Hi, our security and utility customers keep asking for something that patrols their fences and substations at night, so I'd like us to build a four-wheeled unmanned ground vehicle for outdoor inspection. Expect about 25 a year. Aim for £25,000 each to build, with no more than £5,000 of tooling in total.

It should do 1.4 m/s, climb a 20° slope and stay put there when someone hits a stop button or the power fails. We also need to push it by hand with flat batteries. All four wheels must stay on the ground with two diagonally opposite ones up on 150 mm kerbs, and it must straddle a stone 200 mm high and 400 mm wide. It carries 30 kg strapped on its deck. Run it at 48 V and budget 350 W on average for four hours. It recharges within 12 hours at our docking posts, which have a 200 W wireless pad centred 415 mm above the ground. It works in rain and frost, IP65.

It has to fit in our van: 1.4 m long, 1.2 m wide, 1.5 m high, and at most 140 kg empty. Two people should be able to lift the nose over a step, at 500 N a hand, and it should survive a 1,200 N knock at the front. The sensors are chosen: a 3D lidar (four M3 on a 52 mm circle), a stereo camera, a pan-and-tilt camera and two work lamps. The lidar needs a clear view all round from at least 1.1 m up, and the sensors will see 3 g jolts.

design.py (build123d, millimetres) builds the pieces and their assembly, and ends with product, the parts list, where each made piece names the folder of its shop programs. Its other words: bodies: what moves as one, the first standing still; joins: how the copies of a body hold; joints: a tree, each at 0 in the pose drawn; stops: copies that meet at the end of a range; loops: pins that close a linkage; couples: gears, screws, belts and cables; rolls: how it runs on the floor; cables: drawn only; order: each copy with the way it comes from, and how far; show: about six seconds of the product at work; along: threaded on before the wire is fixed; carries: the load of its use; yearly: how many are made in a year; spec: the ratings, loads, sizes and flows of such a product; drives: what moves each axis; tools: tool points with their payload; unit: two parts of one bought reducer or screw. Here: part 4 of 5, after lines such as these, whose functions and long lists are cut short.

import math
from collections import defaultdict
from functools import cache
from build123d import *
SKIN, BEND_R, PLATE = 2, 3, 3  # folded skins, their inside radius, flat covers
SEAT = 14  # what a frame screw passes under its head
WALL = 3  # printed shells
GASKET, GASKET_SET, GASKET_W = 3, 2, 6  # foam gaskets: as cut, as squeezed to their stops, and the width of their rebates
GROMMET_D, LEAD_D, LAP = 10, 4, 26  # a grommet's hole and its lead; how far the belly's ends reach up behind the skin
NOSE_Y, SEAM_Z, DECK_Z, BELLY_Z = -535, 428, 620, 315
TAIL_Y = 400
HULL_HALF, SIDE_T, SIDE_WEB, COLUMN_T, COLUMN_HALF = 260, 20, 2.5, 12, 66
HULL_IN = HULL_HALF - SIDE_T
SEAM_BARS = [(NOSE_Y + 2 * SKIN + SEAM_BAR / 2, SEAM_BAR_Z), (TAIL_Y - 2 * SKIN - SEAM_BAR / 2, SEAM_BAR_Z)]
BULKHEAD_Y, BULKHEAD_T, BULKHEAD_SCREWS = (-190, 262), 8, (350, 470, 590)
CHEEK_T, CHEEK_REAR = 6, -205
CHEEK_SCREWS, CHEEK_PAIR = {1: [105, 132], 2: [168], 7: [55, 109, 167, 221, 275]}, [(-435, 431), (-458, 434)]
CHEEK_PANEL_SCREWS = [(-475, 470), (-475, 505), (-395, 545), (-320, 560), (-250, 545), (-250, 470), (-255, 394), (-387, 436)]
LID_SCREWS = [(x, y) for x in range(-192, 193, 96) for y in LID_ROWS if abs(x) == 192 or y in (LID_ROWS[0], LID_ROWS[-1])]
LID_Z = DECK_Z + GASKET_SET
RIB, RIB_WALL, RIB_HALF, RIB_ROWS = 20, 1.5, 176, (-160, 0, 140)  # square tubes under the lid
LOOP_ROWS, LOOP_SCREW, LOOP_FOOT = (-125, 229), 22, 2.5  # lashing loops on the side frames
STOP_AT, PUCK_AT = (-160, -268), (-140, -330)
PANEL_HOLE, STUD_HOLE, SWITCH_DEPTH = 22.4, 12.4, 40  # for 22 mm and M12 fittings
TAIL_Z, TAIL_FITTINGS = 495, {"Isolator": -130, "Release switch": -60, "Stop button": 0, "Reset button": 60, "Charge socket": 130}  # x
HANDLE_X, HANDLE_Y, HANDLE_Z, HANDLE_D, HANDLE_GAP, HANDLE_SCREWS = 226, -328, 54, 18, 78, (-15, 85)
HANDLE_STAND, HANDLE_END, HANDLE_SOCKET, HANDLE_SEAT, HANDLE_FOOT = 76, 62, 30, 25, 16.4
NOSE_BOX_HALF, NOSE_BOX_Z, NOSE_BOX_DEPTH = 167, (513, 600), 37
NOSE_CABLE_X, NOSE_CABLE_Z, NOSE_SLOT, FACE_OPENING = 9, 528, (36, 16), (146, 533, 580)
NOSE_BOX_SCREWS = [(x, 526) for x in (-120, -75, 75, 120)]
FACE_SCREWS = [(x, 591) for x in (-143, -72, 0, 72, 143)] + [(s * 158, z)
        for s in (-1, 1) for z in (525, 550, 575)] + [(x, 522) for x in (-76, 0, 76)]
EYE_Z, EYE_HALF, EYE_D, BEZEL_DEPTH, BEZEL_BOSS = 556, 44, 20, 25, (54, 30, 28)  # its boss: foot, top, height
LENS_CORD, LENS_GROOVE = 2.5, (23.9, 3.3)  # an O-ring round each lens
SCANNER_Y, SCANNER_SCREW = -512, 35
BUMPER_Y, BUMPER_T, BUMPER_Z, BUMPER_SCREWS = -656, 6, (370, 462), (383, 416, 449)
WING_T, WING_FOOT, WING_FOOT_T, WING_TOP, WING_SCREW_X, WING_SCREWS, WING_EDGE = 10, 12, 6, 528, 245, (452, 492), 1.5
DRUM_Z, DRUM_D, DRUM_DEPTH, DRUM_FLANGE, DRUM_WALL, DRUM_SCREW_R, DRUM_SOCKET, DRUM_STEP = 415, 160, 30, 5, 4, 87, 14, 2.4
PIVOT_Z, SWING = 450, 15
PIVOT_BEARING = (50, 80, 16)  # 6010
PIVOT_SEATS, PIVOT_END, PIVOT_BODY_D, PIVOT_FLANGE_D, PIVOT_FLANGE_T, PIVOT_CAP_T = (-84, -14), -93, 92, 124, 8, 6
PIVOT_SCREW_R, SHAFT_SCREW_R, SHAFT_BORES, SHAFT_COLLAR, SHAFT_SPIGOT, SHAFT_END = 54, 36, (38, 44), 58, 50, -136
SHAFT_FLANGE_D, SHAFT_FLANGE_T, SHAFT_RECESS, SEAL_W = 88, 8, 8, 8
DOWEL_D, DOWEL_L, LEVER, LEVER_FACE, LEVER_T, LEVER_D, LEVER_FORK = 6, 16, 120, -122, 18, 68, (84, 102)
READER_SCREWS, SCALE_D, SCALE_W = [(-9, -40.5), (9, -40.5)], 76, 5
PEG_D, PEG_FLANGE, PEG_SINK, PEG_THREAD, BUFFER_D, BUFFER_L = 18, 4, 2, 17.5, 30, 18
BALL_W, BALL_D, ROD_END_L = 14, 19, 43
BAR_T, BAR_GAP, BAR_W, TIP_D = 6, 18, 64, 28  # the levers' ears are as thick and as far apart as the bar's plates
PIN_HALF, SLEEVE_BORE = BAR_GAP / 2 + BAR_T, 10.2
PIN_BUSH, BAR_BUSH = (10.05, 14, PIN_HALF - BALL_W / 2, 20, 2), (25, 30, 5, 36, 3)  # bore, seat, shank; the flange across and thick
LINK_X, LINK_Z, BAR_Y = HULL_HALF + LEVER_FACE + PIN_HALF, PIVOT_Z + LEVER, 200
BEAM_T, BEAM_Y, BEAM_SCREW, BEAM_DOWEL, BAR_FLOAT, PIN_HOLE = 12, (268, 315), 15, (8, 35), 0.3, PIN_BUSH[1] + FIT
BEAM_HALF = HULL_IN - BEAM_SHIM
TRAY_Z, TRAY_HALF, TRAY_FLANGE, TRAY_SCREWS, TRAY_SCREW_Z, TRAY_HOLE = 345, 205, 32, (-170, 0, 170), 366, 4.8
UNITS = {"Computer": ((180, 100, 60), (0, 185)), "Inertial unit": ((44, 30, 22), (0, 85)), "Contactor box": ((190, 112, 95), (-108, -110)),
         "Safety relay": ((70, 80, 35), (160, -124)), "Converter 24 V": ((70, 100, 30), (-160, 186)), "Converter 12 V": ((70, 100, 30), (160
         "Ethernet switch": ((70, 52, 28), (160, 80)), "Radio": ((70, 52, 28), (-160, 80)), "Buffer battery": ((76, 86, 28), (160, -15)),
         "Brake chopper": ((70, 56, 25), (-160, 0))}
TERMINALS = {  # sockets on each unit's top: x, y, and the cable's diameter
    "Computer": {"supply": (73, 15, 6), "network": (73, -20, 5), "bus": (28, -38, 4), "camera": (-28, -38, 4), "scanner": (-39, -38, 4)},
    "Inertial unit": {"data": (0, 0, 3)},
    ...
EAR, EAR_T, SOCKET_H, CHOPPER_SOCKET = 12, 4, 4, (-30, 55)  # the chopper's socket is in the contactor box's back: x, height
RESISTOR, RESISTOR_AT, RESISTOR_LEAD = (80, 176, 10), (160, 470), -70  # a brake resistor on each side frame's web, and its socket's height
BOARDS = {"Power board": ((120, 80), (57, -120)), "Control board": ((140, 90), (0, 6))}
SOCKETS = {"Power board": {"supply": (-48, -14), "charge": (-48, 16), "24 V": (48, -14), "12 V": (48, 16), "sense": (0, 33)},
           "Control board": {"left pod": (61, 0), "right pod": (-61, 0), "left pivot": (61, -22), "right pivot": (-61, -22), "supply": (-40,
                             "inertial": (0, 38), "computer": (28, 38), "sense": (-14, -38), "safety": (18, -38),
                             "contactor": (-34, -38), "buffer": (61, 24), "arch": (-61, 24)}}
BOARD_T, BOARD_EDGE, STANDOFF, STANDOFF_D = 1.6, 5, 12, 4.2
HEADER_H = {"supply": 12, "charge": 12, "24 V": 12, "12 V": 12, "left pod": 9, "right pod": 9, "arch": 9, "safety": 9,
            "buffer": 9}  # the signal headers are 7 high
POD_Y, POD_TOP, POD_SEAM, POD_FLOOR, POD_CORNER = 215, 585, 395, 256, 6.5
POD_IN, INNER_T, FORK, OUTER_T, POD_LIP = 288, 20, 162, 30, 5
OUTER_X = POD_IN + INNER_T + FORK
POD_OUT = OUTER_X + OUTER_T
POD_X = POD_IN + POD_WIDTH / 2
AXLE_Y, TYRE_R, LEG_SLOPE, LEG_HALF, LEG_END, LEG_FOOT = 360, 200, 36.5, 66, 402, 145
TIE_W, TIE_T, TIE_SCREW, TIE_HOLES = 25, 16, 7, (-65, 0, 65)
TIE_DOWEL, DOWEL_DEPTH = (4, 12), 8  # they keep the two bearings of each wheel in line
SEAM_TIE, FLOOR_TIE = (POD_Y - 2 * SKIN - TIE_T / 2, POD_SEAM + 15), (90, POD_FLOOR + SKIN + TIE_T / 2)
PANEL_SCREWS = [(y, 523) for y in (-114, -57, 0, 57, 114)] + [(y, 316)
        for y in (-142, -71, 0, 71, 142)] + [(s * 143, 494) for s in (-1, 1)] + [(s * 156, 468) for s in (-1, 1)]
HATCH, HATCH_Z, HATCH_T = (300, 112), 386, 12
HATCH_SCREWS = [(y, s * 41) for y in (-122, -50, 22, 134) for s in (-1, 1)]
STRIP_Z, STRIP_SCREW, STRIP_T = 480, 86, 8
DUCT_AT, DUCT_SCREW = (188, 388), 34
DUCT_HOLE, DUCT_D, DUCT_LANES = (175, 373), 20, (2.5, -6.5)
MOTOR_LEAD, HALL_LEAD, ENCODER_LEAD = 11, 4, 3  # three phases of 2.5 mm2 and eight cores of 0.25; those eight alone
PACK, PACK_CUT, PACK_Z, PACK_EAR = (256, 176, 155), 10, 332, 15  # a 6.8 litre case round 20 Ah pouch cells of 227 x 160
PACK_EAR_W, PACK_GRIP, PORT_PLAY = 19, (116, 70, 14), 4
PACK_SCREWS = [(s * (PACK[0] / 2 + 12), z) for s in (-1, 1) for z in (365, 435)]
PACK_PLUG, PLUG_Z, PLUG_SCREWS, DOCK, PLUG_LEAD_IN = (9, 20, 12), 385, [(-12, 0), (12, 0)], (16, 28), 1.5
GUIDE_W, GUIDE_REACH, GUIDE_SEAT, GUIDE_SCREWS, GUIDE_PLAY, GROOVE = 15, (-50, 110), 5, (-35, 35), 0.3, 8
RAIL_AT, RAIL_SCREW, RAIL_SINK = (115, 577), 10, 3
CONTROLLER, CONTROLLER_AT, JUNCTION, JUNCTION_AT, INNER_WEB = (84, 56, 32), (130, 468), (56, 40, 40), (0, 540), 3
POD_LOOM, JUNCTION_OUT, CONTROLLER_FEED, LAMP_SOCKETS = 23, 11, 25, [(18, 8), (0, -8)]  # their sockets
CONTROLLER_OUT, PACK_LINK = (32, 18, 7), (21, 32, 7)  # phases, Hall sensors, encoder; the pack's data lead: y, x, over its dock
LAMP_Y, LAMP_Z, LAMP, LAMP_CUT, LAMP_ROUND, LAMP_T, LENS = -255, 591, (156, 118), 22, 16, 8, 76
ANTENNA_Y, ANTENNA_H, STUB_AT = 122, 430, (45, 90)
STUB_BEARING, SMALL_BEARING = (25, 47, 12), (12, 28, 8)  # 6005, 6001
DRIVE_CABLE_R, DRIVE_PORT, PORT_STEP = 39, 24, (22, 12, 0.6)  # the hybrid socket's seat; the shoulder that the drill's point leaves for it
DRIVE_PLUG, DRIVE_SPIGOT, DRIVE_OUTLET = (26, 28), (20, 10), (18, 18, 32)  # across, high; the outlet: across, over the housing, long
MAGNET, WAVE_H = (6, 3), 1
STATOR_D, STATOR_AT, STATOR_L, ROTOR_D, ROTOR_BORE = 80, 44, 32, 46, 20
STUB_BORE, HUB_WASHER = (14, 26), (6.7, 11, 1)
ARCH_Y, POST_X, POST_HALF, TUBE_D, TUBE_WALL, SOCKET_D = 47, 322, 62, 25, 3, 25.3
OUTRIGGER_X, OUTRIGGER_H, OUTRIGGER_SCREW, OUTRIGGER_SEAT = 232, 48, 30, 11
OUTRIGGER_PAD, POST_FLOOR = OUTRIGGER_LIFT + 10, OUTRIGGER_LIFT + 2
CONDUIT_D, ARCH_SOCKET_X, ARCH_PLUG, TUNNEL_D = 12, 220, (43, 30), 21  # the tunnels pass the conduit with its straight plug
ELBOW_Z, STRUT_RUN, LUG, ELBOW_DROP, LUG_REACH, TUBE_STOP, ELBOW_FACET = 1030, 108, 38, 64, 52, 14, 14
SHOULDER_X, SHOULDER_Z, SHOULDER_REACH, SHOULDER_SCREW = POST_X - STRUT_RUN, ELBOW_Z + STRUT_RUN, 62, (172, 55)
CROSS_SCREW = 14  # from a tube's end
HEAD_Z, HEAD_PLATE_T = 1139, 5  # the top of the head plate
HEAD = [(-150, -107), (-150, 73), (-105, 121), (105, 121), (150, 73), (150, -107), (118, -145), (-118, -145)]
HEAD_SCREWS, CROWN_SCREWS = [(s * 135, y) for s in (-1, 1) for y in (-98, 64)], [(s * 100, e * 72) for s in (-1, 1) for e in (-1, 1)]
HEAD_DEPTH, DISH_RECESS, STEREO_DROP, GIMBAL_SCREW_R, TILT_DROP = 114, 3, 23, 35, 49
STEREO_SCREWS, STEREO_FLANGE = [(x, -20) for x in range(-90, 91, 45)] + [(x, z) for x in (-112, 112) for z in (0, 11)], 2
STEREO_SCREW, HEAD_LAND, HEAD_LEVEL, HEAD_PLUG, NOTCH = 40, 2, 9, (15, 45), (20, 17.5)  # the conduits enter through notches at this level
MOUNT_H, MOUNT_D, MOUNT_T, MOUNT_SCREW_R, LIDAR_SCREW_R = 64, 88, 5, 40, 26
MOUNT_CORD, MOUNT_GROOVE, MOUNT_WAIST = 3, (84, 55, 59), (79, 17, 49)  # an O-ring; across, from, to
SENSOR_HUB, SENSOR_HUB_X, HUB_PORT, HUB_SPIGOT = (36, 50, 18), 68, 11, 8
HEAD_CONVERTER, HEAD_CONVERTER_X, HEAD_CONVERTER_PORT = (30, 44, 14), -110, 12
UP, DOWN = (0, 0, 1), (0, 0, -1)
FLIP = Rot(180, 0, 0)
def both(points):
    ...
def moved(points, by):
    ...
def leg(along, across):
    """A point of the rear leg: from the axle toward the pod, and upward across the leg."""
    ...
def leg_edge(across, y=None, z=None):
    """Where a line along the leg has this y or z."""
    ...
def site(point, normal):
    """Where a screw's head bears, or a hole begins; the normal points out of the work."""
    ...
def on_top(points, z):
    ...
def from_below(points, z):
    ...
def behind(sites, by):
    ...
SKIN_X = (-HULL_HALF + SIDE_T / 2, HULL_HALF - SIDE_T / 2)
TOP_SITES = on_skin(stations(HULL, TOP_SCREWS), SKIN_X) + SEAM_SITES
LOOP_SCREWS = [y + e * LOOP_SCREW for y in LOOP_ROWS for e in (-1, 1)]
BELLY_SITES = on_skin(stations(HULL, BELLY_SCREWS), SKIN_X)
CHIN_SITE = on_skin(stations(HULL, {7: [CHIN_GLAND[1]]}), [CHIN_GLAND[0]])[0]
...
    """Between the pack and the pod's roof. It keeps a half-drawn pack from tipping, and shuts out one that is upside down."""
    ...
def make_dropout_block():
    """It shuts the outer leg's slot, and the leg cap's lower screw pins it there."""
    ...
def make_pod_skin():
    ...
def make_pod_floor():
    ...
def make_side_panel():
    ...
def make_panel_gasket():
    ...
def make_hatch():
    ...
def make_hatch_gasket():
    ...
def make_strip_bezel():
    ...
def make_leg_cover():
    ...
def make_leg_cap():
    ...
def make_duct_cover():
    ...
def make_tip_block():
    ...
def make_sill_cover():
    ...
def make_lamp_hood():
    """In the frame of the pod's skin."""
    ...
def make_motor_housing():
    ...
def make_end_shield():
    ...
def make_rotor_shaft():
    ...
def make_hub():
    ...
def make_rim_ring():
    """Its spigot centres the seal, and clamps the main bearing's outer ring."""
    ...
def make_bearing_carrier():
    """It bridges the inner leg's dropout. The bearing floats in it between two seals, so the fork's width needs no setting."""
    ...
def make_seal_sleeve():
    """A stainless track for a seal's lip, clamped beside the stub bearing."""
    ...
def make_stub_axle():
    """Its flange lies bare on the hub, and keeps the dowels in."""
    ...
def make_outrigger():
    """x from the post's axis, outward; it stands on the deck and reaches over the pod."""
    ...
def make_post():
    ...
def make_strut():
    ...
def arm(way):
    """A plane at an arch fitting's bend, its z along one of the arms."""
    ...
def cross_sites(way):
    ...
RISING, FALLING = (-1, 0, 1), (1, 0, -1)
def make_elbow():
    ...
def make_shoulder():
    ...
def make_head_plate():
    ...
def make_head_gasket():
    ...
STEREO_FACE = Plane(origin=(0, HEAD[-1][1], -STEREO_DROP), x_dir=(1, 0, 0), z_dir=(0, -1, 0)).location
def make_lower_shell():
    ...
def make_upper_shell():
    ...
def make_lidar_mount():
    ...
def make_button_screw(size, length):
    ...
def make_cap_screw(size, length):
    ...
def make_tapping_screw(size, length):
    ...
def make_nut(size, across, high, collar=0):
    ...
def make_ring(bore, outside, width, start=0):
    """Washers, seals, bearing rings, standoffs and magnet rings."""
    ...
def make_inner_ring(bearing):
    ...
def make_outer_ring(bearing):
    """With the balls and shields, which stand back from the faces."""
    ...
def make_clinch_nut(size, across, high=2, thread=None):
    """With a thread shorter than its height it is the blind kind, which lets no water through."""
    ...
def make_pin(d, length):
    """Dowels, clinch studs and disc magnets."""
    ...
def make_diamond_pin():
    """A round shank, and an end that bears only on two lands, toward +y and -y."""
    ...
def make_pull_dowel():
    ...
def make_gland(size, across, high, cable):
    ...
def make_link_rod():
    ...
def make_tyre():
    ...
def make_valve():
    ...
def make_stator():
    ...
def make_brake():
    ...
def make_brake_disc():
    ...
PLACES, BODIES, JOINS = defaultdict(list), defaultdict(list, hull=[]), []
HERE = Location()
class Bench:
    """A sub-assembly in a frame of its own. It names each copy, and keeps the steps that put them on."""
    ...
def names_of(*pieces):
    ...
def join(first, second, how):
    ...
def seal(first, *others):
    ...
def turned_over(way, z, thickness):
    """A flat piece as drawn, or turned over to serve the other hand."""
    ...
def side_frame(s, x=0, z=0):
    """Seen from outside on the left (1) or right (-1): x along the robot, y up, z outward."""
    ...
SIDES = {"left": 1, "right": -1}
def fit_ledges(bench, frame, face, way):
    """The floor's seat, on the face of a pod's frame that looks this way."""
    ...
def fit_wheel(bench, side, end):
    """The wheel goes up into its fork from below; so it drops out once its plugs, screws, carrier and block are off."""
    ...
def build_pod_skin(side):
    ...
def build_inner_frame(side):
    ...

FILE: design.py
def close_pod(bench, side):
    """The pack and the covers on the pod's outer side."""
    s, face, legs = SIDES[side], POD_OUT + PLATE, POD_OUT + SKIN
    bench.put("Battery pack", Pos(0, PACK_Z, OUTER_X + PACK_EAR))
    bench.screw("Skin screw", on_top(PACK_SCREWS, OUTER_X + PACK_EAR + PLATE))
    bench.put("Panel gasket", Pos(0, 0, POD_OUT - GASKET_SET))
    panel = Bench(f"{side} side panel", bench.body, bench.frame)
    sheet, = panel.put("Side panel", turned_over(s, POD_OUT, PLATE))
    panel.set_in("Blind nut M4", from_below([(s * y, z) for y, z in PANEL_NUTS], POD_OUT), sheet)
    panel.set_in("Panel grommet", [Pos(0, STRIP_Z, face)], sheet, "snap")
    bench.take(panel)
    for e in (-1, 1):
        cover = Bench(f"{side} {'rear' if e * s > 0 else 'front'} leg cover", bench.body, bench.frame)
        sheet, = cover.put("Leg cover", turned_over(e, POD_OUT, SKIN))
        cover.set_in("Clinch nut", from_below([(e * y, z) for y, z in DUCT_POINTS[:1]], POD_OUT), sheet)
        bench.take(cover)
    bench.screw("Panel screw", on_top(PANEL_SCREWS, face) + on_top(both(LEG_POINTS), legs))
    bench.put("Leg cap", *[Pos(e * AXLE_Y, TYRE_R, legs) * Rot(0, 0, 90 - e * 90) for e in (-1, 1)])
    bench.put("Duct cover", *on_top(both([DUCT_AT]), legs))
    bench.screw("Cap screw", on_top(both(CAP_POINTS[:1] + DUCT_POINTS[1:]), legs + WALL))
    bench.screw("Panel screw", on_top(both(DUCT_POINTS[:1]), legs + WALL))
    bench.screw("Block screw", on_top(both(CAP_POINTS[1:]), legs + WALL))
    bench.screw("Bright screw", [Pos(0, 0, OUTER_X) * p for p in END_SITES])
    bench.put("Hatch gasket", hatch := Pos(0, HATCH_Z, face) * Rot(0, 0, 90 - s * 90))
    bench.put("Hatch", hatch)
    bench.screw("Hatch screw", [hatch * p for p in on_top(HATCH_SCREWS, HATCH_T)])
    bench.put("Strip bezel", Pos(0, STRIP_Z, face))
    bench.put("Side lamp", Pos(0, STRIP_Z, face + STRIP_T))
    bench.screw("Strip screw", on_top(both([(STRIP_SCREW, STRIP_Z)]), face + STRIP_T + 1))


def build_pod(side):
    s, pod = SIDES[side], f"{side} pod"
    bench = Bench(f"{side} pod unit", pod, side_frame(s))
    outer, = bench.put("Outer frame", Pos(0, 0, OUTER_X))
    for plug in bench.put("Duct seal", *[Pos(e * DUCT_HOLE[0], DUCT_HOLE[1], OUTER_X) * Rot(0, 0, 90 - e * 90) for e in (-1, 1)], way=DOWN):
        join(plug, outer, "press")
    ledges = fit_ledges(bench, outer, OUTER_X, -1)
    rails = bench.put("Pack rail", *on_top(both([(RAIL_AT[0], 0)]), OUTER_X), way=DOWN)
    bench.screw("Rail screw", on_top(RAIL_POINTS, POD_OUT - RAIL_SINK))
    ties = []
    for e in (-1, 1):
        seam = Bench(f"{side} {'rear' if e * s > 0 else 'front'} seam tie", pod,
                     bench.frame * Location(Plane(origin=(e * SEAM_TIE[0], SEAM_TIE[1], TIE_X), x_dir=UP, z_dir=(e, 0, 0))))
        ties += seam.put("Seam tie")
        seam.set_in("Tie dowel", [site((k * (FORK - TIE_DOWEL[1]) / 2, 0, 0), (k, 0, 0)) for k in (-1, 1)], ties[-1])
        bench.take(seam, DOWN)
        ties += bench.put("Floor tie", floor := Location(Plane(origin=(e * FLOOR_TIE[0], FLOOR_TIE[1], TIE_X), x_dir=UP, z_dir=(0, 1, 0))), way=DOWN)
        bench.screw("Frame screw", on_top([p for p in TIE_ENDS if p[0] * e > 0], OUTER_X + SEAT))
        bench.put("Pack guide", floor * Pos(0, 0, TIE_T / 2) * Rot(90, 0, 0), way=DOWN)
        bench.screw("Frame screw short", [floor * Pos(x, 0, TIE_T / 2 + GUIDE_SEAT) for x in GUIDE_SCREWS])
    fitted, inner, inner_ledges = build_inner_frame(side)
    bench.take(fitted, DOWN)
    bench.screw("Frame screw", from_below(TIE_ENDS, POD_IN + INNER_T - SEAT))

    upright = side_frame(s).inverse()
    floor, = bench.put("Pod floor", under := upright * Pos(s * TIE_X, 0, 0) * Rot(0, 0, 90 - s * 90), way=(0, -1, 0))
    bench.screw("Skin screw", [under * p for p in FLOOR_SITES])
    bench.screw("Panel screw", [under * p for p in LEDGE_SITES])
    for e in (-1, 1):
        fit_wheel(bench, side, e)
    fitted, skin = build_pod_skin(side)
    bench.take(fitted, (0, 1, 0))
    bench.screw("Skin screw", [upright * Pos(s * POD_X, 0, 0) * p for p in POD_SITES + TIE_SITES])
    seal(skin, outer, inner, floor, *rails)
    seal(outer, *rails)
    seal(floor, *ledges, *inner_ledges)
    for bar in ties:
        seal(bar, outer, inner, floor)
    close_pod(bench, side)
    return bench


def build_tray():
    floor = TRAY_Z + PLATE
    bench = Bench("tray")
    tray, = bench.put("Tray")
    bench.set_in("Clinch nut", behind(TRAY_SITES, PLATE) + from_below(TRAY_NUTS, TRAY_Z), tray)
    for name, (size, at) in BOARDS.items():
        for standoff in bench.put("Standoff", *on_top(moved(board_holes(size), at), TRAY_Z), way=DOWN):
            join(standoff, tray, "press")
        bench.put(name, Pos(*at, TRAY_Z + STANDOFF))
        bench.screw("Board screw", on_top(moved(board_holes(size), at), TRAY_Z + STANDOFF + BOARD_T))
    for name, (size, at) in UNITS.items():
        bench.put(name, Pos(*at, floor))
    bench.screw("Bright screw", on_top(TRAY_NUTS, floor + EAR_T))
    return bench


def build_top_skin():
    bench = Bench("top skin")
    skin, = bench.put("Top skin")
    bench.set_in("Blind nut M5", from_below(LID_SCREWS, DECK_Z - SKIN), skin)
    for name, place in TAIL_SITES.items():
        seal(skin, bench.fitting(name, behind([place], SKIN)[0] if name == "Isolator" else place, "Panel nut"))
    for place in on_top(both([(ARCH_SOCKET_X, ARCH_Y)]), DECK_Z):
        seal(skin, bench.fitting("Arch socket", place, "Thin nut M16"))
    nose, = bench.put("Nose box", NOSE.location, way=(0, -1, 1))
    bench.screw("Tapping screw", [NOSE.location * p for p in from_below(NOSE_BOX_SCREWS, -SKIN)])
    seal(nose, skin, *bench.put("Scanner", Pos(0, SCANNER_Y, NOSE_BOX_Z[1])))
    bench.screw("Face screw", on_top(both([(SCANNER_SCREW, SCANNER_Y)]), NOSE_BOX_Z[1] + 3))

    face = Bench("nose face", frame=NOSE.offset(NOSE_BOX_DEPTH).location)
    plate, = face.put("Face plate")
    face.put("Nose camera", Pos(0, EYE_Z, 0), way=DOWN)
    face.put("Lens O-ring", *on_top(both([(EYE_HALF, EYE_Z)]), PLATE + LENS_CORD / 2))
    seal(plate, *face.put("Camera bezel", Pos(0, EYE_Z, PLATE)))
    face.screw("Face screw", from_below(both([(EYE_HALF / 2, EYE_Z)]), -4))
    bench.put("Face gasket", face.frame * Pos(0, 0, -GASKET_SET), way=(0, -1, 0))
    bench.take(face, (0, -1, 0))
    bench.screw("Face screw", [face.frame * p for p in on_top(FACE_SCREWS, PLATE)])
    return bench, skin


def fit_handle(robot, s, skin):
    foot = Pos(s * HANDLE_X, HANDLE_Y, DECK_Z)
    grip, depth = foot * Location(Plane(origin=(0, 0, HANDLE_Z), x_dir=(1, 0, 0), z_dir=(0, -1, 0))), HANDLE_SOCKET + HANDLE_SEAT

    def bolt(screw, seats):
        robot.screw("Handle washer", seats)
        robot.screw(screw, [p * Pos(0, 0, 1.6) for p in seats])

    seal(skin, *robot.put("Handle stand", foot))
    bolt("Foot screw", [foot * Pos(0, y, HANDLE_FOOT) for y in HANDLE_SCREWS])
    robot.put("Handle bar", grip * Pos(0, 0, -HANDLE_SOCKET), way=(0, -1, 0))
    robot.put("Handle end", grip * Pos(0, 0, HANDLE_GAP), way=(0, -1, 0))
    bolt("Handle screw", [grip * Pos(0, 0, -depth) * FLIP, grip * Pos(0, 0, HANDLE_GAP + depth)])


def build_head():
    bench = Bench("head", frame=Pos(0, ARCH_Y, HEAD_Z))
    bench.put("Head plate")
    lidar = Bench("lidar", frame=bench.frame)
    mount, = lidar.put("Lidar mount")
    lidar.put("Mount O-ring", Pos(0, 0, sum(MOUNT_GROOVE[1:]) / 2))
    seal(mount, lidar.unit({"Lidar base": None, "Lidar window": None, "Lidar cap": None, "Lidar rotor": "lidar rotor"}, Pos(0, 0, MOUNT_H))[0])
    lidar.screw("Encoder screw", from_below(LIDAR_SCREWS, MOUNT_H - MOUNT_T))
    bench.take(lidar)
    bench.screw("Cover screw", from_below(MOUNT_SCREWS, -HEAD_PLATE_T))
    bench.put("Sensor hub", *[Rot(0, 0, 90 - s * 90) * Pos(SENSOR_HUB_X, 0, 0) for s in SIDES.values()])
    bench.screw("Bright screw", on_top(both(moved(ears(SENSOR_HUB), (SENSOR_HUB_X, 0))), EAR_T))
    bench.put("Head converter", converter := Pos(HEAD_CONVERTER_X, 0, -HEAD_PLATE_T) * FLIP, way=DOWN)
    bench.screw("Bright screw", [converter * p for p in on_top(ears(HEAD_CONVERTER), EAR_T)])

    lower, floor = Bench("lower shell", frame=bench.frame), DISH_RECESS - HEAD_DEPTH
    shell, = lower.put("Lower shell")
    names = [lower.copy("Gimbal base", Pos(0, 0, floor)), lower.copy("Gimbal yoke", Pos(0, 0, floor), "camera yoke"),
             lower.copy("Gimbal camera", Pos(0, 0, floor - TILT_DROP), "camera")]
    lower.step(names, DOWN)
    lower.screw("Face screw", from_below(GIMBAL_SCREWS, floor - PLATE))
    seal(shell, names[0], *lower.put("Stereo bar", STEREO_FACE, way=(0, -1, 0)))
    lower.screw("Panel screw", [STEREO_FACE * p for p in from_below(both([(STEREO_SCREW, 0)]), -WALL)])
    lower.screw("Face screw", [STEREO_FACE * p for p in on_top(STEREO_SCREWS, STEREO_FLANGE)])
    bench.put("Head gasket", Pos(0, 0, -HEAD_PLATE_T - GASKET), way=DOWN)
    bench.take(lower, DOWN)
    bench.screw("Long tapping screw", on_top(HEAD_SCREWS, 0))
    return bench


def close_head(bench):
    """The conduits come up through the arch's tunnels with their straight plugs on; the upper shell shuts over them."""
    for s, hub in zip(SIDES.values(), names_of("Sensor hub")):
        socket = site((s * (SENSOR_HUB_X + SENSOR_HUB[0] / 2), 0, HEAD_LEVEL), (s, 0, 0))
        join(*bench.put("Head plug", socket, way=[(s * (HUB_SPIGOT + 4), 0, 0), (0, 0, 300)]), hub, "press")
    bench.put("Head gasket")
    bench.put("Notch grommet", *on_top(both([(HEAD[4][0] - HEAD_LAND - GASKET_W / 2, 0)]), 0))
    bench.put("Upper shell")
    bench.screw("Sealing washer", on_top(CROWN_SCREWS, 4))
    bench.screw("Panel screw", on_top(CROWN_SCREWS, 4.8))


def build_arch():
    arch = build_head()
    upright = arch.frame.inverse()
    for side, s in SIDES.items():
        bench = Bench(f"{side} arch leg", frame=Pos(0, ARCH_Y, 0) * Rot(0, 0, 90 - s * 90))
        foot, elbow, shoulder = Pos(POST_X, 0, DECK_Z), Pos(POST_X, 0, ELBOW_Z), Pos(SHOULDER_X, 0, SHOULDER_Z)
        tubes = lambda way: [elbow * arm(way).location * Pos(e * POST_HALF, 0, TUBE_STOP) * Rot(0, 0, -e * 90) for e in (-1, 1)]
        middle, = bench.put("Elbow", elbow)
        posts = bench.put("Post", *tubes(DOWN), way=DOWN)
        struts = bench.put("Strut", *tubes(RISING), way=RISING)
        top, = bench.put("Shoulder", shoulder, way=RISING)
        base, = bench.put("Outrigger", foot, way=DOWN)
        for socket, held in ((base, posts), (middle, posts + struts), (top, struts)):  # epoxy fills the sockets' play
            for tube in held:
                join(tube, socket, "glue")
        bench.screw("Cross screw", [elbow * p for p in cross_sites(DOWN) + cross_sites(RISING)] + [shoulder * p for p in cross_sites(FALLING)]
                    + [foot * site((0, e * (POST_HALF + LUG / 2), POST_FLOOR + CROSS_SCREW), (0, e, 0)) for e in (-1, 1)])
        arch.take(bench, [(s * 300, 0, 0)])
        seats = [upright * bench.frame * Pos(SHOULDER_SCREW[0], e * SHOULDER_SCREW[1], SHOULDER_Z + LUG / 2) for e in (-1, 1)]
        arch.screw("Shoulder washer", seats)
        arch.screw("Frame screw", [p * Pos(0, 0, 1) for p in seats])
    close_head(arch)
    return arch


def build_side_frame(side):
    s = SIDES[side]
    bench, outward = Bench(f"{side} side"), lambda x, points: [site((s * x, y, z), (s, 0, 0)) for y, z in points]
    frame, = bench.put(f"Side frame {side}", Location(Plane.YZ.offset(s * HULL_IN)))
    bench.set_in("Blind nut M4", behind(outward(HULL_HALF, CHEEK_PANEL_SCREWS + CHEEK_PAIR), SIDE_WEB), frame)
    for stud in bench.put("Clinch stud", *behind(outward(HULL_HALF, RESISTOR_STUDS), 0), way=(s, 0, 0)):
        join(stud, frame, "press")
    web = side_frame(-s) * Pos(-s * RESISTOR_AT[0], RESISTOR_AT[1], SIDE_WEB - HULL_HALF)
    bench.put("Brake resistor", web, way=(-s, 0, 0))  # on heat paste: the frame and the skins are its heat sink
    bench.screw("Stud nut", [web * p for p in on_top(ears(RESISTOR), EAR_T)])
    seal(frame, *bench.put("Handle cleat", *[Pos(s * (HULL_IN - TIE_W / 2), y, z) * Rot(0, 0, -s * 90) for y, z in CLEATS], way=(-s, 0, 0)))
    bench.screw("Frame screw", outward(HULL_IN + SEAT, CLEAT_SCREWS))
    for place in on_top(BUFFERS, HULL_HALF - PEG_SINK):
        peg, = bench.screw("Stop peg", [place := side_frame(s) * place])
        bench.screw("Peg screw", behind([place], COLUMN_T - PEG_SINK))
        bench.set_in("Buffer", [place * Pos(0, 0, PEG_FLANGE)], peg, "snap")
        seal(frame, peg)
    seal(frame, *bench.put("Cheek panel", Location(Plane.YZ.offset(s * HULL_HALF)) * Pos(0, 0, (s - 1) * SKIN / 2), way=(s, 0, 0)))
    bench.screw("Bright screw", outward(HULL_HALF + SKIN, CHEEK_PANEL_SCREWS))
    return bench


def build_bar():
    """The averaging bar on its cross beam, with both links: two plates, bolted to a sleeve that turns in bronze bushes."""
    bench = Bench("bar", "averaging bar", Pos(0, BAR_Y, LINK_Z))
    beam, = bench.put("Cross beam", Pos(0, -BAR_Y, 0), body="hull")
    for bush in bench.screw("Bar bush", [Pos(0, 0, BEAM_T / 2 - BAR_FLOAT), Pos(0, 0, -BEAM_T / 2) * FLIP], "hull"):
        join(bush, beam, "press")
    bench.put("Bar sleeve")
    bench.put("Averaging bar", Pos(0, 0, BAR_GAP / 2))
    bench.put("Averaging bar", Pos(0, 0, -PIN_HALF), way=DOWN)
    pin(bench, HERE, "Pin washer")
    for side, s in SIDES.items():
        bench.take(build_link(side), (0, -1, 0))
        pin(bench, Pos(s * LINK_X, 0, 0), "Pin bush")
    return bench


def pin(bench, place, seat, body=None):
    """A bolt through a fork. Round a ball it has a hard bush in each ear, so that it clamps only steel."""
    ends = [place * Pos(0, 0, PIN_HALF), place * FLIP * Pos(0, 0, PIN_HALF)]
    bench.screw(seat, ends, body)
    for piece, end in zip(("Pin screw", "Bar nut"), ends):
        bench.screw(piece, [end * Pos(0, 0, PIN_BUSH[4])], body)

def build_link(side):
    s, link = SIDES[side], f"{side} link"
    bench = Bench(f"{side} link unit", link, Pos(s * LINK_X, 0, LINK_Z))
    bench.put("Link rod", site((0, BAR_Y / 2 + 75, 0), (0, 1, 0)))
    bench.screw("Link nut", [site((0, ROD_END_L + 5, 0), (0, -1, 0)), site((0, BAR_Y - ROD_END_L - 5, 0), (0, 1, 0))])
    bench.unit({"Rod end": link, "Rod end ball": f"{side} pod"}, Location(Plane(origin=(0, 0, 0), x_dir=(0, 1, 0), z_dir=(1, 0, 0))), (0, -1, 0))
    bench.unit({"Rod end": link, "Rod end ball": "averaging bar"}, Pos(0, BAR_Y, 0) * Rot(0, 0, -90), (0, 1, 0))
    return bench


def hang_pod(robot, side):
    """The pivot's housing goes on the hull, the pod slides in, and lever and nut close it from inside."""
    s, pod = SIDES[side], f"{side} pod"
    axis, out = side_frame(s, HULL_HALF, PIVOT_Z), (s, 0, 0)
    pivot = Bench(f"{side} pivot", frame=axis)
    housing, = pivot.put("Pivot housing")
    pivot.put("Read head", Pos(0, 0, PIVOT_END), way=DOWN)
    pivot.screw("Board screw", from_below(READER_SCREWS, PIVOT_END - 4))
    first = pivot.bearing("Pivot bearing", Pos(0, 0, PIVOT_SEATS[0]), pod, "hull")
    pivot.put("Outer spacer", between_rings := Pos(0, 0, PIVOT_SEATS[0] + PIVOT_BEARING[2]))
    pivot.put("Inner spacer", between_rings, body=pod)
    second = pivot.bearing("Pivot bearing", Pos(0, 0, PIVOT_SEATS[1]), pod, "hull")
    cap, = pivot.put("Pivot cap", Pos(0, 0, PIVOT_FLANGE_T))
    join(*pivot.put("Pivot seal", Pos(0, 0, PIVOT_FLANGE_T + PIVOT_CAP_T - SEAL_W)), cap, "press")
    for _, outer in (first, second):  # the shaft slides through the inner rings
        join(outer, housing, "press")
    seal(housing, cap, f"Side frame {side}-1")
    robot.take(pivot, out)
    robot.screw("Flange screw", [axis * p for p in on_top(PIVOT_SCREWS, PIVOT_FLANGE_T + PIVOT_CAP_T)])

    robot.take(build_pod(side), out)
    lever = Bench(f"{side} lever", pod, axis)
    arm_copy, = lever.put("Lever", Pos(0, 0, LEVER_FACE) * Rot(0, 0, 90))
    scale_ring, = lever.put("Encoder ring", Pos(0, 0, LEVER_FACE + LEVER_T))
    join(scale_ring, arm_copy, "glue")
    robot.take(lever, [(-s * 60, 0, 0), (0, 0, 300)])
    robot.put("Lock nut", axis * Pos(0, 0, LEVER_FACE) * FLIP, way=[(-s * 30, 0, 0), (0, 0, 300)], body=pod)


def build_robot():
    robot = Bench("robot")
    robot.take(build_tray())
    for y, e in zip(BULKHEAD_Y, (-1, 1)):
        robot.put("Bulkhead", Pos(0, y + BULKHEAD_T / 2, 0) * Rot(90, 0, 0), way=(0, e, 0))
    robot.screw("Cover screw", [p * Pos(0, 0, BULKHEAD_T) for p in TRAY_SITES])
    frames = [f"Side frame {side}-1" for side in SIDES]
    for side, s in SIDES.items():
        robot.take(build_side_frame(side), (s, 0, 0))
        if s > 0:
            robot.put("Seam bar", *[Pos(0, y, z) * Rot(0, 0, 180 * (y < 0)) for y, z in SEAM_BARS], way=(-1, 0, 0))
        robot.screw("Frame screw", [site((s * (HULL_IN + SEAT), y, z), (s, 0, 0)) for y, z in FRAME_SCREWS])
        seal(f"Side frame {side}-1", *robot.put(f"Cheek frame {side}", Location(Plane.YZ.offset(s * HULL_HALF)), way=(s, 0, 0)))
        robot.screw("Cover screw", [site((s * (HULL_HALF + CHEEK_T), y, z), (s, 0, 0)) for y, z in CHEEK_POINTS + CHEEK_PAIR])
    belly, = robot.put("Belly", way=DOWN)
    seal(belly, *frames, *names_of("Seam bar"))
    for frame in frames:
        seal(frame, *names_of("Bulkhead", "Seam bar"))
    robot.screw("Skin screw", BELLY_SITES)
    seal(belly, robot.fitting("Chin gland", CHIN_SITE, "Thin nut M12"))
    for side in SIDES:
        hang_pod(robot, side)
    robot.take(build_bar(), (0, 1, 0))
    for (side, s), frame in zip(SIDES.items(), frames):
        robot.put("Beam shim", side_frame(s, BEAM_HALF, LINK_Z) * Pos(s * BEAM_MIDDLE, 0, 0))
        robot.set_in("Beam dowel", [site((s * (HULL_HALF - BEAM_DOWEL[1]), BEAM_MIDDLE, LINK_Z), (s, 0, 0))], frame)
        robot.screw("Frame screw", [site((s * (HULL_IN + SEAT), y, z), (s, 0, 0)) for y, z in BEAM_SCREWS])
        pin(robot, site((s * LINK_X, 0, LINK_Z), (-s, 0, 0)), "Pin bush", f"{side} pod")

    fitted, skin = build_top_skin()
    robot.take(fitted)
    seal(skin, belly, *frames, *names_of("Handle cleat"))
    robot.screw("Skin screw", TOP_SITES)
    for side, s in SIDES.items():
        seal(skin, *robot.put("Lashing loop", *on_top([(s * SKIN_X[1], y) for y in LOOP_ROWS], DECK_Z)))
        robot.screw("Bumper screw", on_top([(s * SKIN_X[1], y) for y in LOOP_SCREWS], DECK_Z + LOOP_FOOT))
        fit_handle(robot, s, skin)
        seal(skin, *robot.put(f"Bumper wing {side}", Location(Plane.YZ.offset(s * (HULL_HALF - WING_T))), way=(0, -1, 0)))
        robot.screw("Rim screw", [site((s * WING_SCREW_X, NOSE_Y - WING_FOOT_T, z), (0, -1, 0)) for z in WING_SCREWS])
    bumper = Bench("bumper", frame=Location(Plane(origin=(0, BUMPER_Y, DRUM_Z), x_dir=(1, 0, 0), z_dir=(0, -1, 0))))
    drum, = bumper.put("Drum", Pos(0, 0, BUMPER_T))
    bumper.fitting("Coil socket", site((0, -DRUM_D / 2, BUMPER_T + DRUM_SOCKET), (0, -1, 0)), "Thin nut M8", 6)
    coil, = bumper.put("Charging coil", Pos(0, 0, BUMPER_T + DRUM_DEPTH - DRUM_WALL - 6), way=DOWN)
    join(coil, drum, "glue")
    seal(drum, *bumper.put("Bumper", way=DOWN))
    bumper.screw("Bright screw", on_top(DRUM_SCREWS, BUMPER_T + DRUM_FLANGE))
    robot.take(bumper, (0, -1, 0))
    robot.screw("Bumper screw", [site((s * (HULL_HALF - WING_T / 2), BUMPER_Y - BUMPER_T, z), (0, -1, 0)) for s in (-1, 1) for z in BUMPER_SCREWS])

    lid = Bench("lid", frame=Pos(0, 0, LID_Z))
    deck, = lid.put("Deck lid")
    for rib in lid.put("Lid rib", *on_top([(0, y) for y in RIB_ROWS], -RIB / 2), way=DOWN):
        join(rib, deck, "glue")  # epoxy
    seal(deck, lid.fitting("Stop button", Pos(*STOP_AT, SKIN), "Panel nut"))
    seal(deck, lid.fitting("Satellite antenna", Pos(*PUCK_AT, SKIN), "Thin nut M12"))
    robot.put("Lid gasket", Pos(0, 0, DECK_Z))
    robot.put("Lid spacer", *on_top(LID_SCREWS, DECK_Z))
    robot.take(lid)
    robot.screw("Skin screw", on_top(LID_SCREWS, LID_Z + SKIN))
    robot.take(build_arch())
    seal(skin, *names_of("Outrigger"))
    robot.screw("Flange screw", on_top(both([(SKIN_X[1], ARCH_Y + e * OUTRIGGER_SCREW) for e in (-1, 1)]), DECK_Z + OUTRIGGER_SEAT))
    for s, socket in zip(SIDES.values(), names_of("Arch socket")):
        join(*robot.put("Arch plug", Rot(0, 0, 90 - s * 90) * Pos(ARCH_SOCKET_X, s * ARCH_Y, DECK_Z)), socket, "press")
    return robot.steps


ORDER = build_robot()


# ---------------------------------------------------------------- cables

POWER = "orange rubber"


def cable(d, *way, bend=3.5, finish="black rubber"):
    """A cable round a run of corners, with bends of so many diameters. A body's name holds for the corners after it."""
    body, corners = "hull", []
    for item in way:
        if isinstance(item, str):
            body = item
        else:
            corners.append((body, Vector(item)))
    runs = [(b - a).normalized() for (_, a), (_, b) in zip(corners, corners[1:])]
    through = []
    for (body, p), u, v in zip(corners, runs[:1] + runs, runs + runs[-1:]):
        half, r = math.radians(u.get_angle(v)) / 2, bend * d
        if half < 0.01:
            through.append((body, p, u))
        else:
            middle = p + (v - u).normalized() * r * (1 / math.cos(half) - 1)
            through += [(body, p - u * r * math.tan(half), u), *[(body, middle, (u + v).normalized())] * (half > 0.3),
                        (body, p + v * r * math.tan(half), v)]
    return {"d": d, "finish": finish, "through": [[body, [round(c, 2) for c in p], [round(c, 3) for c in u]] for body, p, u in through]}


def terminal(unit, name):
    """A socket of one of the tray's units or boards."""
    if unit in BOARDS:
        return *moved([SOCKETS[unit][name]], BOARDS[unit][1])[0], TRAY_Z + STANDOFF + BOARD_T + HEADER_H.get(name, 7)
    size, at = UNITS[unit]
    return *moved([TERMINALS[unit][name][:2]], at)[0], TRAY_Z + PLATE + size[2] + SOCKET_H


def rise(start, z, *via):
    """Up from a socket, then level past some points."""
    return [start, *[(x, y, z) for x, y in (start[:2], *via)]]


def hop(start, end, z, *via):
    return [*rise(start, z, *via, end[:2]), end]


def along(place, *distances):
    return [tuple((place * Pos(0, 0, d)).position) for d in distances]


def tail(name, x=0, z=0, off=0):
    """A terminal on the back of one of the tail's switches, or a point this far ahead of it."""
    return TAIL_FITTINGS[name] + x, TAIL_Y - SWITCH_DEPTH - SKIN * (name == "Isolator") - off, TAIL_Z + z


def pivot_cables(side):
    """What passes the hollow shaft: the pack's lead, traction, signals and two aerial leads; and the leads of read head and pack data."""
    s, pod = SIDES[side], f"{side} pod"

    def at(x, y, z):
        return s * x, y, z

    def lane(y, z, enter, leave):
        return [at(enter, y, PIVOT_Z + z), at(HULL_HALF + SHAFT_END + 30, y, PIVOT_Z + z), pod, at(HULL_HALF, y, PIVOT_Z + z),
                at(leave, y, PIVOT_Z + z)]

    junction, (link_y, link_x, link_z) = JUNCTION_AT[1] - JUNCTION[1] / 2 - SOCKET_H, (PACK_LINK[0], POD_IN + PACK_LINK[1], PACK_LINK[2])
    stud, plug, stub = tail("Isolator", 14, 12 * s), terminal("Control board", pod), (POD_X + STUB_AT[0], STUB_AT[1])
    battery = [stud, (stud[0], 305, stud[2]), (75, 300, 480) if s > 0 else (-75, 140, PIVOT_Z - 9)]
    traction = rise(terminal("Contactor box", side), 486, (20 if s > 0 else -20, -70))
    radio = rise(terminal("Radio", side), 400, *([(-90, 58), (90, 58)] if s > 0 else []), (s * 102, 12))
    receiver = rise(terminal("Safety relay", side), 412, *([(100, -46), (-100, -46)] if s < 0 else []), (s * 109, 10))
    reader = rise(terminal("Control board", f"{side} pivot"), 388, (s * 110, 0))
    return [
        cable(10, *battery, *lane(0, -9, 75, 324), at(324, 0, PLUG_Z + DOCK[1] / 2), finish=POWER),
        cable(3, pod, at(link_x, -DOCK[0] / 2, PLUG_Z + link_z), at(link_x, -link_y, PLUG_Z + link_z), at(link_x, -link_y, junction)),
        cable(10, *traction, *lane(-5, 6, 40, 324), at(324, -5, junction), finish=POWER),
        cable(7, plug, *lane(plug[1], 8, abs(plug[0]), 322), at(322, plug[1], junction)),
        cable(4, *radio, *lane(12, 0, 102, 324), at(324, 60, 530), at(POD_X, ANTENNA_Y, 540), at(POD_X, ANTENNA_Y, POD_TOP - 16)),
        cable(4, *receiver, *lane(10, -7, 109, 329), at(329, 84, 516), at(*stub, 516), at(*stub, POD_TOP - 12)),
        cable(3, *reader, at(130, 0, PIVOT_Z - 42), at(HULL_HALF + PIVOT_END - 10, 0, PIVOT_Z - 42)),
    ]


def lamp_cables(side):
    s, pod = SIDES[side], f"{side} pod"
    face, ((y, work), (_, strip)) = POD_IN + INNER_WEB + JUNCTION[2] + SOCKET_H, moved(LAMP_SOCKETS, JUNCTION_AT)
    hood, channel = [(s * POD_X, *p[1:]) for p in along(HOOD_CABLE_SITE, -30, 25)], OUTER_X + PACK_EAR + PLATE - PACK_GRIP[2] + LEAD_D
    return [
        cable(LEAD_D, pod, (s * face, -y, work), (s * POD_X, -y, work), *hood, (s * POD_X, LAMP_Y + 46, hood[1][2])),
        cable(LEAD_D, pod, *[(s * x, y, strip) for x, y in ((face, 0), (375, 0), (375, 70), (440, 70), (440, 0), (channel, 0))],
              (s * channel, 0, STRIP_Z), (s * (POD_OUT + PLATE + STRIP_T), 0, STRIP_Z)),  # with a loop over the pack, to lay the panel aside
    ]


def drive_cables(side, end):
    """Junction to controller; then across the pod and down the outer leg to the plugs of drive and encoder."""
    pod, loom, roof, (y, z) = f"{side} pod", POD_IN + INNER_WEB + POD_LOOM, OUTER_T - MOTOR_LEAD / 2 - 0.3, CONTROLLER_AT
    reach, feed, (_, level, long) = CONTROLLER[1] / 2 + SOCKET_H, JUNCTION_AT[1] + JUNCTION_OUT, DRIVE_OUTLET
    phases, hall, encoder = [y + out for out in CONTROLLER_OUT]

    def at(x, y, z):
        return SIDES[side] * x, end * y, z

    def in_leg(up_leg, across, depth):
        return at(OUTER_X + depth, *leg(up_leg, across))

    def down_leg(start, lane, lift, across):
        duct = DUCT_HOLE[0] + lane, DUCT_HOLE[1] + lift
        return [pod, at(loom, start, z - reach), at(loom, start, duct[1]), at(loom + 50, start, duct[1]), at(OUTER_X - 40, *duct),
                at(OUTER_X + roof, *duct), at(OUTER_X + roof, *leg_edge(across, y=duct[0])), in_leg(150, across, level)]

    return [
        cable(8, pod, at(loom, JUNCTION[0] / 2 + SOCKET_H, feed), at(loom, y - CONTROLLER_FEED, feed), at(loom, y - CONTROLLER_FEED, z + reach)),
        cable(MOTOR_LEAD, *down_leg(phases, DUCT_LANES[0], 1.3, -10), in_leg(90, 0, level), in_leg(DRIVE_CABLE_R + long, 0, level), bend=3.05,
              finish=POWER),
        cable(HALL_LEAD, pod, at(loom, hall, z - reach), at(loom, hall, z - reach - 12), at(loom, phases - 4, z - reach - 26)),  # its breakout
        cable(ENCODER_LEAD, *down_leg(encoder, DUCT_LANES[1], 0, -21), in_leg(30, -18, level), in_leg(14, -3, 13)),
    ]


def arch_cables(s, start, *via):
    """From the tray to a socket in the deck; and from its plug up between the posts to one of the head's hubs."""
    level, (high, long) = HEAD_Z + HEAD_LEVEL, ARCH_PLUG
    corners = [(ARCH_SOCKET_X + long, DECK_Z + high), (POST_X, DECK_Z + high), (POST_X, ELBOW_Z), (POST_X + ELBOW_Z - level, level),
               (SENSOR_HUB_X + SENSOR_HUB[0] / 2 + HEAD_PLUG[1], level)]
    return [cable(7, *hop(start, (s * ARCH_SOCKET_X, ARCH_Y, DECK_Z - 14), 548, *via)),
            cable(CONDUIT_D, *[(s * x, ARCH_Y, z) for x, z in corners], bend=3.7)]


def head_cables():
    """From the hubs' ends down through the plate's windows."""
    near, far, end, window = SENSOR_HUB_X - HUB_PORT, SENSOR_HUB_X + HUB_PORT, SENSOR_HUB[1] / 2 + SOCKET_H, 66
    x, y, converter = HEAD_CONVERTER_X, HEAD_CONVERTER_PORT, -HEAD_PLATE_T - HEAD_CONVERTER[2] - SOCKET_H

    def drop(x, e, z):
        return [(x, e * end, HUB_PORT), (x, e * window, HUB_PORT), (x, e * window, z)]

    runs = [
        (4, [(near, -end, HUB_PORT), (near, -window, HUB_PORT), (-near, -window, HUB_PORT), (-near, -end, HUB_PORT)]),  # hub to hub
        (6, [*drop(near, 1, -35), (0, 0, -35), (0, 0, MOUNT_H)]),  # lidar
        (4, [*drop(-far, -1, -STEREO_DROP), (-far, HEAD[-1][1], -STEREO_DROP)]),  # stereo camera
        (4, [*drop(-far, 1, -42), (x, y, -42), (x, y, converter)]),  # 24 V to the converter
        (4, [(x, -y, converter), (x, -y, -52), (-4, 0, -52), (-4, 0, DISH_RECESS - HEAD_DEPTH)]),  # 12 V to the gimbal
        (4, [*drop(-near, 1, -60), (3, 4, -60), (3, 4, DISH_RECESS - HEAD_DEPTH)]),  # the gimbal's data
    ]
    return [cable(d, *[(x, ARCH_Y + y, HEAD_Z + z) for x, y, z in corners]) for d, corners in runs]


def tray_cables():
    runs = [  # diameter, from, to, height of the level run, and points that it passes
        (6, ("Contactor box", "service"), ("Power board", "supply"), 470),
        (4, ("Safety relay", "coil"), ("Contactor box", "safety coil"), 464, (60, -172), (-30, -172)),
        (4, ("Control board", "contactor"), ("Contactor box", "main coil"), 464),
        (6, ("Power board", "24 V"), ("Converter 24 V", "feed"), 424, (40, -70), (40, -20), (-80, 100)),
        (6, ("Power board", "12 V"), ("Converter 12 V", "feed"), 424, (80, -50), (80, 90)),
        (4, ("Power board", "sense"), ("Control board", "sense"), 385),
        (6, ("Converter 12 V", "computer"), ("Computer", "supply"), 434),
        (6, ("Converter 24 V", "control"), ("Control board", "supply"), 408, (-140, 110), (-60, 100)),
        (4, ("Converter 12 V", "switch"), ("Ethernet switch", "supply"), 400),
        (4, ("Converter 12 V", "radio"), ("Radio", "supply"), 396, (110, 122), (-165, 122)),
        (4, ("Buffer battery", "board"), ("Control board", "buffer"), 394),
        (5, ("Ethernet switch", "radio"), ("Radio", "network"), 399),
        (5, ("Ethernet switch", "computer"), ("Computer", "network"), 438),
        (4, ("Control board", "computer"), ("Computer", "bus"), 430),
        (3, ("Control board", "inertial"), ("Inertial unit", "data"), 388),
        (5, ("Control board", "safety"), ("Safety relay", "supply"), 406),
    ]
    return [cable(d, *hop(terminal(*start), terminal(*end), *way)) for d, start, end, *way in runs]


def resistor_cable(side, *via):
    s, (y, z) = SIDES[side], moved([(0, RESISTOR_LEAD)], RESISTOR_AT)[0]
    face = HULL_HALF - SIDE_WEB - RESISTOR[2] - SOCKET_H
    return cable(6, *rise(terminal("Brake chopper", side), *via), (s * (face - 24), y, z), (s * face, y, z), bend=3.1, finish=POWER)


def hull_cables():
    charge, coil_y, drum_foot = TAIL_FITTINGS["Charge socket"], BUMPER_Y - BUMPER_T - DRUM_SOCKET, DRUM_Z - DRUM_D / 2
    main, lid, (size, (x, y)) = tail("Isolator", -16, -10), LID_Z + SKIN, UNITS["Contactor box"]
    dump = x + CHOPPER_SOCKET[0], y + size[1] / 2 + SOCKET_H, TRAY_Z + PLATE + CHOPPER_SOCKET[1]
    lid_stop = lambda x: (STOP_AT[0] + x, STOP_AT[1], lid - SWITCH_DEPTH)

    def link(name, x, z=0):
        return cable(3, tail("Stop button", x, z), tail("Stop button", x, z, 14), tail(name, -x, z, 14), tail(name, -x, z))

    return [
        cable(12, *rise(terminal("Contactor box", "battery"), 518, (-208, -60), (-208, 170)), (main[0], 300, main[2]), main, finish=POWER),
        cable(7, *rise(terminal("Contactor box", "charge"), 533, (-195, -60), (-195, 250), (-150, 322)), (80, 322, 525), (charge, 322, TAIL_Z),
              (charge, TAIL_Y - 30, TAIL_Z), finish=POWER),
        cable(7, *rise(terminal("Brake chopper", "bus"), dump[2]), dump, finish=POWER),
        resistor_cable("left", 416, (-110, 108), (200, 112)),
        resistor_cable("right", 400, (-215, 50)),
        cable(3, (0, coil_y, drum_foot + 12), (0, coil_y, drum_foot + 19), (0, coil_y - 6, drum_foot + 25)),
        cable(5, *rise(terminal("Power board", "charge"), 415, (30, -140), (10, -230)), *along(CHIN_SITE, -50, 65), (-30, -590, 270),
              (0, coil_y, 285), (0, coil_y, drum_foot - 16), bend=5),
        cable(5, *hop(terminal("Safety relay", "lid"), lid_stop(4), 540, (120, -240))),
        cable(5, *rise(terminal("Safety relay", "tail"), 512, (205, -40), (205, 240), (180, 284), (0, 284)), tail("Stop button", off=40),
              tail("Stop button")),
        link("Reset button", 7),
        link("Release switch", -7),
        cable(4, *rise(terminal("Buffer battery", "switch"), 395, (214, 40), (214, 275)), tail("Release switch", -5, off=30),
              tail("Release switch", -5)),
        link("Release switch", -5, 6),  # the brakes' release goes on through both stop buttons' third contacts
        cable(4, *rise(lid_stop(-4), 556, (-205, -200), (-205, 230)), (-170, 280, 546), (-30, 336, 546), (0, 340, 530),
              tail("Stop button", 0, 7, 18), tail("Stop button", 0, 7)),
        cable(4, *hop(terminal("Radio", "satellite"), (*PUCK_AT, lid - 14), 500, (-115, 60), (-115, -230))),
        cable(LEAD_D, *rise(terminal("Computer", "camera"), 500, (-34, -260)), (NOSE_CABLE_X, -440, NOSE_CABLE_Z),
              (NOSE_CABLE_X, NOSE_Y - 16, NOSE_CABLE_Z), (NOSE_CABLE_X, NOSE_Y - 28, EYE_Z - 15)),
        cable(LEAD_D, *rise(terminal("Computer", "scanner"), 500, (-46, -260)), (-NOSE_CABLE_X, -460, NOSE_CABLE_Z),
              (-NOSE_CABLE_X, NOSE_Y - 17, NOSE_CABLE_Z), (-NOSE_CABLE_X, NOSE_Y - 17, 572), (0, SCANNER_Y, 580), (0, SCANNER_Y, NOSE_BOX_Z[1])),
        *arch_cables(-1, terminal("Control board", "arch"), (-90, 75), (-190, 75)),
        *arch_cables(1, terminal("Ethernet switch", "arch")),
    ]


CABLES = hull_cables() + tray_cables() + head_cables()
CABLES += [run for side in SIDES for run in pivot_cables(side) + lamp_cables(side) + drive_cables(side, -1) + drive_cables(side, 1)]


def copies(name, piece):
    return [place * piece for place in PLACES[name]]


if __name__ == "__main__":
    assembly = Compound(children=[
        *copies("Outer frame", make_outer_frame()),  # Outer frame
        *copies("Cheek frame left", make_cheek_frame_left()),  # Cheek frame left
        *copies("Cheek frame right", make_cheek_frame_right()),  # Cheek frame right
        *copies("Inner frame", make_inner_frame()),  # Inner frame
        *copies("Side frame left", make_side_frame_left()),  # Side frame left
        *copies("Side frame right", make_side_frame_right()),  # Side frame right
        *copies("Bumper", make_bumper()),  # Bumper
        *copies("Bumper wing left", make_bumper_wing_left()),  # Bumper wing left
        *copies("Bumper wing right", make_bumper_wing_right()),  # Bumper wing right
        *copies("Hatch", make_hatch()),  # Hatch
        *copies("Handle bar", make_handle_bar()),  # Handle bar
        *copies("Hub", make_hub()),  # Hub
        *copies("Rim ring", make_rim_ring()),  # Rim ring
        *copies("Outrigger", make_outrigger()),  # Outrigger
        *copies("Post", make_post()),  # Post
        *copies("Strut", make_strut()),  # Strut
        *copies("Motor housing", make_motor_housing()),  # Motor housing
        *copies("Bearing carrier", make_bearing_carrier()),  # Bearing carrier
        *copies("Stop block", make_stop_block()),  # Stop block
        *copies("Seam bar", make_seam_bar()),  # Seam bar
        *copies("Seam tie", make_seam_tie()),  # Seam tie
        *copies("Floor tie", make_floor_tie()),  # Floor tie
        *copies("Handle cleat", make_handle_cleat()),  # Handle cleat
        *copies("Lid rib", make_lid_rib()),  # Lid rib
        *copies("Cross beam", make_cross_beam()),  # Cross beam
        *copies("Pivot housing", make_pivot_housing()),  # Pivot housing
        *copies("Pivot cap", make_pivot_cap()),  # Pivot cap
        *copies("Outer spacer", make_outer_spacer()),  # Outer spacer
        *copies("Inner spacer", make_inner_spacer()),  # Inner spacer
        *copies("End shield", make_end_shield()),  # End shield
        *copies("Lidar mount", make_lidar_mount()),  # Lidar mount
        *copies("Lever", make_lever()),  # Lever
        *copies("Top skin", make_top_skin()),  # Top skin
        *copies("Pod skin", make_pod_skin()),  # Pod skin
        *copies("Pod floor", make_pod_floor()),  # Pod floor
        *copies("Sill cover", make_sill_cover()),  # Sill cover
        *copies("Belly", make_belly()),  # Belly
        *copies("Deck lid", make_deck_lid()),  # Deck lid
        *copies("Cheek panel", make_cheek_panel()),  # Cheek panel
        *copies("Face plate", make_face_plate()),  # Face plate
        *copies("Side panel", make_side_panel()),  # Side panel
        *copies("Leg cover", make_leg_cover()),  # Leg cover
        *copies("Head plate", make_head_plate()),  # Head plate
        *copies("Bulkhead", make_bulkhead()),  # Bulkhead
        *copies("Tray", make_tray()),  # Tray
        *copies("Floor ledge", make_floor_ledge()),  # Floor ledge
        *copies("Floor strip", make_floor_strip()),  # Floor strip
        *copies("Beam shim", make_beam_shim()),  # Beam shim
        *copies("Averaging bar", make_averaging_bar()),  # Averaging bar
        *copies("Nose box", make_nose_box()),  # Nose box
        *copies("Camera bezel", make_camera_bezel()),  # Camera bezel
        *copies("Handle stand", make_handle_stand()),  # Handle stand
        *copies("Handle end", make_handle_end()),  # Handle end
        *copies("Strip bezel", make_strip_bezel()),  # Strip bezel
        *copies("Leg cap", make_leg_cap()),  # Leg cap
        *copies("Duct cover", make_duct_cover()),  # Duct cover
        *copies("Lamp hood", make_lamp_hood()),  # Lamp hood
        *copies("Drum", make_drum()),  # Drum
        *copies("Elbow", make_elbow()),  # Elbow
        *copies("Shoulder", make_shoulder()),  # Shoulder
        *copies("Lower shell", make_lower_shell()),  # Lower shell
        *copies("Upper shell", make_upper_shell()),  # Upper shell
        *copies("Pack rail", make_pack_rail()),  # Pack rail
        *copies("Dropout block", make_dropout_block()),  # Dropout block
        *copies("Tip block", make_tip_block()),  # Tip block
        *copies("Pivot shaft", make_pivot_shaft()),  # Pivot shaft
        *copies("Stub axle", make_stub_axle()),  # Stub axle
        *copies("Rotor shaft", make_rotor_shaft()),  # Rotor shaft
        *copies("Stop peg", make_stop_peg()),  # Stop peg
        *copies("Bar sleeve", make_bar_sleeve()),  # Bar sleeve
        *copies("Seal sleeve", make_seal_sleeve()),  # Seal sleeve
        *copies("Pack guide", make_pack_guide()),  # Pack guide
        *copies("Lid gasket", make_lid_gasket()),  # Lid gasket
        *copies("Panel gasket", make_panel_gasket()),  # Panel gasket
        *copies("Hatch gasket", make_hatch_gasket()),  # Hatch gasket
        *copies("Face gasket", make_face_gasket()),  # Face gasket
        *copies("Head gasket", make_head_gasket()),  # Head gasket
        *copies("Power board", make_power_board()),  # Power board
        *copies("Control board", make_control_board()),  # Control board
        *copies("Skin screw", make_button_screw(5, 12)),  # Skin screw
        *copies("Panel screw", make_button_screw(4, 10)),  # Panel screw
        *copies("Cap screw", make_button_screw(4, 14)),  # Cap screw
        *copies("Strip screw", make_button_screw(4, 16)),  # Strip screw
        *copies("Block screw", make_button_screw(4, 25)),  # Block screw
        *copies("Cross screw", make_button_screw(5, 35)),  # Cross screw
        *copies("Frame screw", make_cap_screw(5, 25)),  # Frame screw
        *copies("Frame screw short", make_cap_screw(5, 12)),  # Frame screw short
        *copies("Drive screw", make_cap_screw(6, 16)),  # Drive screw
        *copies("Hub screw", make_cap_screw(6, 20)),  # Hub screw
        *copies("Shaft screw", make_cap_screw(8, 20)),  # Shaft screw
        *copies("Peg screw", make_cap_screw(10, 25)),  # Peg screw
        *copies("Long screw M10", make_cap_screw(10, 40)),  # Long screw M10
        *copies("Pin screw", make_cap_screw(10, 50)),  # Pin screw
        *copies("Reducer screw", make_cap_screw(4, 20)),  # Reducer screw
        *copies("Brake screw", make_cap_screw(3, 25)),  # Brake screw
        *copies("Encoder screw", make_cap_screw(3, 10)),  # Encoder screw
        *copies("Board screw", make_cap_screw(3, 8)),  # Board screw
        *copies("Bright screw", make_button_screw(4, 10)),  # Bright screw
        *copies("Cover screw", make_button_screw(4, 14)),  # Cover screw
        *copies("Hatch screw", make_button_screw(4, 20)),  # Hatch screw
        *copies("Bumper screw", make_button_screw(5, 16)),  # Bumper screw
        *copies("Rim screw", make_button_screw(5, 20)),  # Rim screw
        *copies("Flange screw", make_button_screw(6, 25)),  # Flange screw
        *copies("Foot screw", make_cap_screw(6, 30)),  # Foot screw
        *copies("Handle screw", make_cap_screw(6, 40)),  # Handle screw
        *copies("Face screw", make_tapping_screw(3.5, 16)),  # Face screw
        *copies("Tapping screw", make_tapping_screw(4.2, 16)),  # Tapping screw
        *copies("Long tapping screw", make_tapping_screw(4.2, 19)),  # Long tapping screw

        *copies("Rail screw", make_tapping_screw(4.2, 38)),  # Rail screw
        *copies("Stud nut", make_nut(4, 7, 3.2, 1.8)),  # Stud nut
        *copies("Bar nut", make_nut(10, 16, 8.4, 3)),  # Bar nut
        *copies("Axle nut", make_nut(16, 24, 14.8, 4.8)),  # Axle nut
        *copies("Shoulder washer", make_ring(5.3, 10, 1)),  # Shoulder washer
        *copies("Handle washer", make_ring(6.4, 12, 1.6)),  # Handle washer
        *copies("Axle washer", make_ring(17, 30, 3)),  # Axle washer
        *copies("Pin washer", make_ring(10.5, *PIN_BUSH[3:])),  # Pin washer
        *copies("Sealing washer", make_ring(4.3, 9, 0.8)),  # Sealing washer
        *copies("Hub washer", make_ring(*HUB_WASHER)),  # Hub washer
        *copies("Link nut", make_nut(10, 16, 5)),  # Link nut
        *copies("Link rod", make_link_rod()),  # Link rod
        *copies("Thin nut M8", make_nut(8, 13, 4)),  # Thin nut M8
        *copies("Thin nut M12", make_nut(12, 18, 6)),  # Thin nut M12
        *copies("Thin nut M16", make_nut(16, 24, 8)),  # Thin nut M16
        *copies("Clinch nut", make_clinch_nut(4, 7.9)),  # Clinch nut
        *copies("Clinch stud", make_pin(4, 12)),  # Clinch stud
        *copies("Standoff", make_ring(3, STANDOFF_D, STANDOFF)),  # Standoff
        *copies("Dowel", make_pin(DOWEL_D, DOWEL_L)),  # Dowel
        *copies("Hub dowel", make_diamond_pin()),  # Hub dowel
        *copies("Tie dowel", make_pin(*TIE_DOWEL)),  # Tie dowel
        *copies("Beam dowel", make_pull_dowel()),  # Beam dowel
        *copies("Encoder magnet", make_pin(*MAGNET)),  # Encoder magnet
        *copies("Small bearing inner ring", make_inner_ring(SMALL_BEARING)),  # Small bearing inner ring
        *copies("Small bearing outer ring", make_outer_ring(SMALL_BEARING)),  # Small bearing outer ring
        *copies("Stub bearing inner ring", make_inner_ring(STUB_BEARING)),  # Stub bearing inner ring
        *copies("Stub bearing outer ring", make_outer_ring(STUB_BEARING)),  # Stub bearing outer ring
        *copies("Chin gland", make_gland(12, 15, 22, 6.5)),  # Chin gland
        *copies("Tyre", make_tyre()),  # Tyre
        *copies("Tyre valve", make_valve()),  # Tyre valve
        *copies("Motor stator", make_stator()),  # Motor stator
        *copies("Motor rotor", make_ring(ROTOR_BORE, ROTOR_D, STATOR_L)),  # Motor rotor
        *copies("Brake", make_brake()),  # Brake
        *copies("Brake disc", make_brake_disc()),  # Brake disc
